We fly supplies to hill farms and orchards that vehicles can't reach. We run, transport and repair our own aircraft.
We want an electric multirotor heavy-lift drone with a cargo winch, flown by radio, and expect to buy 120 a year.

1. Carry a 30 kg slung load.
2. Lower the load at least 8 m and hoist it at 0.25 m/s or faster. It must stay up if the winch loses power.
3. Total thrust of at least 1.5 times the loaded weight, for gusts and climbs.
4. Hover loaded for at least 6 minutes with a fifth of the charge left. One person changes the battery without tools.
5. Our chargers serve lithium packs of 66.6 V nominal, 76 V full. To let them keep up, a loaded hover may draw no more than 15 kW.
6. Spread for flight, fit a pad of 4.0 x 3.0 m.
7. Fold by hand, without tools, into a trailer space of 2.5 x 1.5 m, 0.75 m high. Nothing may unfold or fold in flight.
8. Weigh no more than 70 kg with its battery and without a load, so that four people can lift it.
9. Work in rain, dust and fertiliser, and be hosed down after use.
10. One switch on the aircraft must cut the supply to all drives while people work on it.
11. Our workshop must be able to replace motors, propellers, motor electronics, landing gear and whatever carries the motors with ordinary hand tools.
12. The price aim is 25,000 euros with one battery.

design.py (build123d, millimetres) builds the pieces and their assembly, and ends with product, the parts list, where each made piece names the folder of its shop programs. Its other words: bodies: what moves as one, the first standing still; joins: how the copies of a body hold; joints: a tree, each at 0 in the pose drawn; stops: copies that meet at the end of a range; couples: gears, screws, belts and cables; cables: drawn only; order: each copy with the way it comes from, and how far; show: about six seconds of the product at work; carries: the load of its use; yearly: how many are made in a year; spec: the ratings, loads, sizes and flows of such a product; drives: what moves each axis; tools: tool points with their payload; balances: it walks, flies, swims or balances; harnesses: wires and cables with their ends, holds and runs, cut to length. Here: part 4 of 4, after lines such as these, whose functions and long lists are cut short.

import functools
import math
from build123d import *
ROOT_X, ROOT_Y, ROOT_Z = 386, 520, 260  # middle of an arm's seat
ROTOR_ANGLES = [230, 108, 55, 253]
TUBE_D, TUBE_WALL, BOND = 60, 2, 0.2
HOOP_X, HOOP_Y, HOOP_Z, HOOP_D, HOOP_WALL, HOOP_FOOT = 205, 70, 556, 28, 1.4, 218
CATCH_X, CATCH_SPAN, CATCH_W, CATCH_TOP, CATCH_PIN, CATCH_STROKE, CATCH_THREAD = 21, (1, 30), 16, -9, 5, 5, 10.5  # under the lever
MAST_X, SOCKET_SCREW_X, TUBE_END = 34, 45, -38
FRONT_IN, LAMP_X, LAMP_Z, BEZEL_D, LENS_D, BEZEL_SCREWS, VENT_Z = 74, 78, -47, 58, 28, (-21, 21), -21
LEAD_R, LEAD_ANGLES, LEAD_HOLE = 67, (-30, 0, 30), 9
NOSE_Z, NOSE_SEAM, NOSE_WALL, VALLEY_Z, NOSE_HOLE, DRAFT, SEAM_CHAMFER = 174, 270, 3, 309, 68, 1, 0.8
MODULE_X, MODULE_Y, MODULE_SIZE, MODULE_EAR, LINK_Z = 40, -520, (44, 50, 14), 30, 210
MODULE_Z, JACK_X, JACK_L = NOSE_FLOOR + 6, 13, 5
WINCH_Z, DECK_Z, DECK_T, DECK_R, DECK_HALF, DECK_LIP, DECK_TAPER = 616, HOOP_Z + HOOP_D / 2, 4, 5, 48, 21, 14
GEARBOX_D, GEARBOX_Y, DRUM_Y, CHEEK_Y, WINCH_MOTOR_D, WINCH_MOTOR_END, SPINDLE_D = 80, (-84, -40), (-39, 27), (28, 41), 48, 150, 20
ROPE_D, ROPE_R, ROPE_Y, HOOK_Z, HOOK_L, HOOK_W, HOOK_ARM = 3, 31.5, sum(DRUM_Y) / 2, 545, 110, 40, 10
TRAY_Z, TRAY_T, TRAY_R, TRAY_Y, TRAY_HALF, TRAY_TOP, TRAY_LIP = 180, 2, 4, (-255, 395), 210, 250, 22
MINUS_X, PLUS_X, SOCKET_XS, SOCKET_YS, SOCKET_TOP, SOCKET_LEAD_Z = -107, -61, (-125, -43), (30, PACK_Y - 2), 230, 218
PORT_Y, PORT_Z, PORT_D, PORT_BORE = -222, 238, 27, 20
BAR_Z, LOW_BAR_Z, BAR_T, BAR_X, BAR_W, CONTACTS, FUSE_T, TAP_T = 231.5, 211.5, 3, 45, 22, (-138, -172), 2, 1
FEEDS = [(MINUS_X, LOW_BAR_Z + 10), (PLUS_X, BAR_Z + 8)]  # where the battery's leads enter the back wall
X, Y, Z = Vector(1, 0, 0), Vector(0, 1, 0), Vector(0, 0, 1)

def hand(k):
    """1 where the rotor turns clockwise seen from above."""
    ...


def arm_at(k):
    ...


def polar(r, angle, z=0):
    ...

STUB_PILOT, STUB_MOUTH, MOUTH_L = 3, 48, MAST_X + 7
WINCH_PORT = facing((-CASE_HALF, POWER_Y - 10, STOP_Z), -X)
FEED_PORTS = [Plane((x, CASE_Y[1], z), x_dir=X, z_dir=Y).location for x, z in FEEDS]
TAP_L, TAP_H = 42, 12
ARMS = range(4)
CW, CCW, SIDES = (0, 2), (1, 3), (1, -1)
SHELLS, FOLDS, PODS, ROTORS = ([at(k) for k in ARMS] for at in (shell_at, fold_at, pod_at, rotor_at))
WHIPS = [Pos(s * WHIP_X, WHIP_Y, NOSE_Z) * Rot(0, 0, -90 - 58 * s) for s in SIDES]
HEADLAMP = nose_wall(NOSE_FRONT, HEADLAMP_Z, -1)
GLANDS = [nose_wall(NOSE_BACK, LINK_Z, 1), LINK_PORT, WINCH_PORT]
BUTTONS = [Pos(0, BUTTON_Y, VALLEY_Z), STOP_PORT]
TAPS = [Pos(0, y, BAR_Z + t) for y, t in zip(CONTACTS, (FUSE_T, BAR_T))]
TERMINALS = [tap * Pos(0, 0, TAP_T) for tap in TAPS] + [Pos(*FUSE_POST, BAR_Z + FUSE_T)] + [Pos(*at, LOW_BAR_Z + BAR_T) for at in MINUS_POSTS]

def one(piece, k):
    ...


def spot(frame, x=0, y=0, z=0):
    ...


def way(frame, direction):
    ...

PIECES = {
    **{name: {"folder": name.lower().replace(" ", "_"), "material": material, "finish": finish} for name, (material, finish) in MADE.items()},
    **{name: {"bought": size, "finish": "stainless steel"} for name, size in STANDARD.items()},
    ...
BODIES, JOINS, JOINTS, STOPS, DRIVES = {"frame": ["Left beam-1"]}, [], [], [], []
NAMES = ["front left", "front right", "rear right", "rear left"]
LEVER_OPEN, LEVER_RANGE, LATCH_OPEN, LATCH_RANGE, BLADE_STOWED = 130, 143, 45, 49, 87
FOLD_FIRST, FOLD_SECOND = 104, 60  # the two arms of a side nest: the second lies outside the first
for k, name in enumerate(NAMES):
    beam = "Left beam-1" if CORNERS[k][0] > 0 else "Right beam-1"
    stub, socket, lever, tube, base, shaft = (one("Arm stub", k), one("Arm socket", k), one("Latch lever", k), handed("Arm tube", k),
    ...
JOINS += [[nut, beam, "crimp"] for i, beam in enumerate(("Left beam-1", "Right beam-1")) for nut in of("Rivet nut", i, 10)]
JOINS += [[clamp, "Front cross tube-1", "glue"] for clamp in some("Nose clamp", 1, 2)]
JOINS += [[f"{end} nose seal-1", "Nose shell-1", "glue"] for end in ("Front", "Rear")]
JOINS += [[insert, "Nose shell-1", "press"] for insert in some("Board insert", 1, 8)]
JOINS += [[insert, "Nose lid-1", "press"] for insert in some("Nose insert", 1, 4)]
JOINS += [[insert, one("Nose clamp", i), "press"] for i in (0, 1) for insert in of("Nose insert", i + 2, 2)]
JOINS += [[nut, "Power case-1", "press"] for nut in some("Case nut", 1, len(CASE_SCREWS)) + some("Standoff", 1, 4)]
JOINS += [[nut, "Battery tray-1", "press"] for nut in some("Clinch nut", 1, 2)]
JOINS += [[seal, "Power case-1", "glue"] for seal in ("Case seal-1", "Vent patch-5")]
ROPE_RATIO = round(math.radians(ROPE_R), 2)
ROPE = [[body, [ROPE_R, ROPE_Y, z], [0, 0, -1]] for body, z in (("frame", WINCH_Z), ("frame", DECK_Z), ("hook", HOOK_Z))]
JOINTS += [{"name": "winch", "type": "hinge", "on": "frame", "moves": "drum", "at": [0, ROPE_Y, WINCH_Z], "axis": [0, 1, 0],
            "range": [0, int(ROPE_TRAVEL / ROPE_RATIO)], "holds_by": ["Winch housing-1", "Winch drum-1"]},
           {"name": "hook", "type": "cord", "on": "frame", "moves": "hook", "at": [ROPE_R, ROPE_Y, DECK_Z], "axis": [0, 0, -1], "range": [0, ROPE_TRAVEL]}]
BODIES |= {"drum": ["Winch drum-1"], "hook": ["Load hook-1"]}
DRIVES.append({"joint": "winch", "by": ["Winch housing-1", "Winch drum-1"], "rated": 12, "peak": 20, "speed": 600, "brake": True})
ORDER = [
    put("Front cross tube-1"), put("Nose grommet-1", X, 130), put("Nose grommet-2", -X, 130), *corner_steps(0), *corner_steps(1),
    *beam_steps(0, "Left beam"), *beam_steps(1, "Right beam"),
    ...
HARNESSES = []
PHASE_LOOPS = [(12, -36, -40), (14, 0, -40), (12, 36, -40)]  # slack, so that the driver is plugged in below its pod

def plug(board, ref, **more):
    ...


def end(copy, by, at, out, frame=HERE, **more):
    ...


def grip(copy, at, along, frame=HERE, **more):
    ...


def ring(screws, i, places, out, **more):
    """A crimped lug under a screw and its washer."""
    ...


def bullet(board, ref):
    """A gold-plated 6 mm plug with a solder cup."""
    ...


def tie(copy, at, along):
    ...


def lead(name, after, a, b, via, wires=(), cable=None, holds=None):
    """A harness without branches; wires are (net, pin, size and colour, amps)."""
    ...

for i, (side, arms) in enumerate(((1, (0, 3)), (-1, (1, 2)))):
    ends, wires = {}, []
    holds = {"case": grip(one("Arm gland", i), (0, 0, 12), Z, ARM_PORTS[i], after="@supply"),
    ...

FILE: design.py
for k, name in enumerate(NAMES):
    driver, pod = one("Driver board", k), PODS[k]
    for i, (phase, colour) in enumerate(zip("UVW", ("yellow", "blue", "white"))):
        lead(f"Motor lead {phase} {name}", f"@motor {k + 1}", end(one("Stator winding", k), "lead", polar(LEAD_R, LEAD_ANGLES[i], -1), -Z, pod),
             bullet(driver, f"J{3 + i}"), [130, spot(pod, *PHASE_LOOPS[i])], [(phase, 1, f"10 mm2 silicone {colour}", 73)])
    lead(f"Lamp lead {name}", f"@motor {k + 1}", end(one("Position lamp", k), "lead", (LAMP_X - 5, 5, LAMP_Z), -X, pod), plug(driver, "J7"),
         [155, spot(pod, 60, 38, -62)], [("+12V", 1, "AWG26 red", 0.1), ("LAMP", 2, "AWG26 black", 0.1)])

for i, (net, colour, terminal) in enumerate((("GND", "black", 3), ("VPACK", "red", 2))):
    lead(f"Battery lead {colour}", "Lug screw-8", end("Battery socket-1", "lead", (FEEDS[i][0], SOCKET_YS[0], SOCKET_LEAD_Z), -Y),
         ring("Terminal screw", terminal, TERMINALS, Y, fitted_in_place=True), [(100, 104)[i], "case", 60],
         [(net, 1, f"70 mm2 silicone {colour}", 225)], holds={"case": grip(one("Feed gland", i), (0, 0, 12), -Z, FEED_PORTS[i])})
HARNESSES.append({
    "name": "Board supply", "after": "Lug screw-8",
    "ends": {"board": plug("Power board-1", "J1"), "pack": end("Tap fuse-1", "lead", (TAP_L, 0, TAP_H / 2), X, TAPS[0]),
             "bus": end("Tap fuse-2", "lead", (TAP_L, 0, TAP_H / 2), X, TAPS[1]),
             "minus": ring("Terminal screw", 4, TERMINALS, -X)},
    "holds": {"fork": {"at": [64, -198, 253], "along": [0, 1, 0]}},
    "runs": [{"via": ["board", 115, [62, -255, 253], "fork"], "cover": "sleeve"}, ["fork", 75, "pack"], ["fork", 40, "bus"], ["fork", 90, "minus"]],
    "wires": [["VPACK", "board.1", "pack.1", "AWG18 silicone red", 0.5], ["VBUS", "board.2", "bus.1", "AWG18 silicone orange", 4],
              ["GND", "board.4", "minus.1", "AWG18 silicone black", 4.5]]})
WINCH_CABLE_D = 5.6
BEHIND_HOOP, ON_TRAY = HOOP_Y + (HOOP_D + WINCH_CABLE_D) / 2 + 0.2, TRAY_Z + WINCH_CABLE_D / 2 + 0.2
lead("Winch lead", "Tray screw-12", end("Winch housing-1", "lead", (-WINCH_MOTOR_D / 2, 110, WINCH_Z), -X),
     plug("Power board-1", "J9", fitted_in_place=True),
     [110, "bar", 67, "elbow", 70, "top", 92, "middle", 94, "leg", 220, [-HOOP_X, BEHIND_HOOP, HOOP_FOOT], "rear", 88, "front",
      260, [-HOOP_X, PORT_Y - 30, 200], "case", 125],
     cable={"kind": "2x0.75 cable", "d": WINCH_CABLE_D, "cores": [["WINCH_A", "1", "1", "brown", 4], ["WINCH_B", "2", "2", "blue", 4]]},
     holds={"bar": tie("Hoop bar-2", (-100, BEHIND_HOOP, HOOP_Z), -X), "elbow": tie("Hoop bar-2", (-165, BEHIND_HOOP, HOOP_Z), -X),
            **{name: tie("Hoop leg-3", (-HOOP_X, BEHIND_HOOP, z), -Z) for name, z in (("top", 510), ("middle", 420), ("leg", 328))},
            "rear": tie("Battery tray-1", (-200, 0, ON_TRAY), -Y), "front": tie("Battery tray-1", (-200, -85, ON_TRAY), -Y),
            "case": grip("Gland-3", (0, 0, 12), -Z, WINCH_PORT)})
lead("Coil lead", "Contactor-1", end("Contactor-1", "lead", (15, CONTACTS[1] - 18, 212), -Y), plug("Power board-1", "J3"), [95],
     [("COIL_P", 1, "AWG22 red", 0.25), ("COIL_N", 2, "AWG22 black", 0.25)])
lead("Stop lead", "Button nut-2", end("Stop button-1", "solder", (0, 0, -26), -Z, BUTTONS[1]), plug("Power board-1", "J4"), [70],
     [("+12V", 1, "AWG24 red", 0.25), ("COIL_P", 2, "AWG24 brown", 0.25)])
LINK_CORES = [("+12V", "red", 0.8), ("GND", "black", 0.4), ("CANH", "yellow", 0.05), ("CANL", "green", 0.05), ("ARM", "blue", 0.01),
              ("DISARM", "violet", 0.01), ("PRE", "white", 0.01), ("VSENSE", "brown", 0.01), ("TEMP", "grey", 0.01), ("HOIST", "pink", 0.01),
              ("LOWER", "orange", 0.01), ("GND", "black", 0.4)]
lead("Link", "Nose screw-8", plug("Power board-1", "J2", fitted_in_place=True), plug("Flight board-1", "J1", fitted_in_place=True),
     [80, "case", 89, "nose", 96, "tube", 95],
     cable={"kind": "12x0.14 twisted pair cable", "d": 6, "cores": [[net, str(pin), str(pin), *rest] for pin, (net, *rest) in enumerate(LINK_CORES, 1)]},
     holds={"case": grip("Gland-2", (0, 0, 12), Z, GLANDS[1]), "nose": grip("Gland-1", (0, 0, 12), -Z, GLANDS[0]),
            "tube": {"by": "tape", "on": "Front cross tube-1", "at": [0, -ROOT_Y, ROOT_Z - TUBE_D / 2 - 3.2], "along": [0, -1, 0]}})
for unit, side, ref, port, amps in (("Satellite receiver", 1, "J2", "SAT", 0.1), ("Radio", -1, "J3", "RADIO", 0.25)):
    lead(f"{unit} lead", "Board screw-8", end(f"{unit}-1", "JST GH 4", (side * MODULE_X, MODULE_Y - 19, MODULE_Z + MODULE_SIZE[2]), Z, row=[1, 0, 0]),
         plug("Flight board-1", ref), [60],
         [("+12V", 1, "AWG26 red", amps), ("GND", 2, "AWG26 black", amps), (f"{port}_TX", 3, "AWG26 white", 0.01), (f"{port}_RX", 4, "AWG26 blue", 0.01)])
lead("Headlamp lead", "Board screw-8", end("Headlamp-1", "lead", (30, 0, -NOSE_WALL - 12), -Z, HEADLAMP), plug("Flight board-1", "J4"), [60],
     [("+12V", 1, "AWG24 red", 0.25), ("LAMP", 2, "AWG24 black", 0.25)])
lead("Button lead", "Nose screw-8", plug("Flight board-1", "J5"), end("Arming button-1", "JST PH 2", (0, 0, -18), -Z, BUTTONS[0], row=[1, 0, 0]), [150],
     [("BUTTON", 1, "AWG26 white", 0.01), ("GND", 2, "AWG26 black", 0.01)])
COAX = {"kind": "RG178 coax", "d": 1.8}
for i, side in enumerate(SIDES):
    jack = (side * JACK_X, MODULE_Y + MODULE_SIZE[1] / 2 + JACK_L, MODULE_Z + MODULE_SIZE[2] / 2)
    lead(f"Whip coax {i + 1}", "Aerial socket-2", end(one("Aerial socket", i), "lead", (0, 0, 12), Z, WHIPS[i]),
         end("Radio-1", "SMA", jack, Y, Pos(-MODULE_X, 0, 0), keyed="either socket will do"), [(145, 70)[i]], cable=COAX)
    lead(f"Satellite coax {i + 1}", f"@root {i + 1}", end(one("Satellite aerial", i), "lead", (MAST_X, 0, STUB_MOUTH / 2), -Z, arm_at(i)),
         end("Satellite receiver-1", "SMA", jack, Y, Pos(MODULE_X, 0, 0), fitted_in_place=True, keyed="marked sleeves"),
         [560, spot(arm_at(i), 0, 0, 17), [side * 230, -ROOT_Y, ROOT_Z], [side * 30, -ROOT_Y + 5, ROOT_Z], [side * 4, 32 - ROOT_Y, ROOT_Z],
          [MODULE_X / 2 + side * JACK_X, -462, 235]], cable=COAX)


def rotors(turns):
    """Each rotor turns its own way, and stops with its hub across its arm."""
    return {f"{name} rotor": 90 - ROTOR_ANGLES[k] - 360 * turns * hand(k) for k, name in enumerate(NAMES)}


def each(joint, value, arms=ARMS):
    return {f"{NAMES[k]} {joint}": value for k in arms}


product = {
    "name": "Heavy-lift farm quadcopter",
    "yearly": 120,
    "pieces": PIECES, "bodies": BODIES, "joins": JOINS, "joints": JOINTS, "stops": STOPS, "drives": DRIVES,
    "couples": [{"follows": "hook", "drive": "winch", "ratio": ROPE_RATIO, "drum": "Winch drum-1"}],
    "cables": [{"d": ROPE_D, "finish": "stainless steel", "through": ROPE}],
    "tools": [{"on": "Load hook-1", "at": [ROPE_R, ROPE_Y, HOOK_Z - HOOK_L + HOOK_ARM], "payload_kg": 30}],
    "balances": True,  # in flight, by its inertial units and rotor speeds
    "harnesses": HARNESSES,
    "order": ORDER,
    "show": [{"move": {**rotors(3), "winch": 810}, "seconds": 1.5, "steady": True}, {"move": {**rotors(6), "winch": 0}, "seconds": 1.5, "steady": True},
             {"move": {**each("blade 1", BLADE_STOWED), **each("blade 2", -BLADE_STOWED), **each("catch", CATCH_STROKE)}, "seconds": 0.6},
             {"move": each("lever", LEVER_OPEN), "seconds": 0.3}, {"move": each("latch", LATCH_OPEN), "seconds": 0.3},
             {"move": each("fold", FOLD_FIRST, CW), "seconds": 1}, {"move": each("fold", FOLD_SECOND, CCW), "seconds": 0.8},
             {"move": each("fold", 0, CCW), "seconds": 0.8}, {"move": each("fold", 0, CW), "seconds": 1},
             {"move": each("latch", 0), "seconds": 0.3}, {"move": each("lever", 0), "seconds": 0.3}, {"move": each("catch", 0), "seconds": 0.1}],
    "carries": [{"on": ["Load hook-1"], "newtons": 350}],  # a slung load
    "spec": {"grams": 76000, "volts": 66.6, "watts": 15000,
             "loads": [{"on": one("Pod body", k), "newtons": 440, "way": way(PODS[k], Z), "at": spot(PODS[k])} for k in (0, 3)]},
}
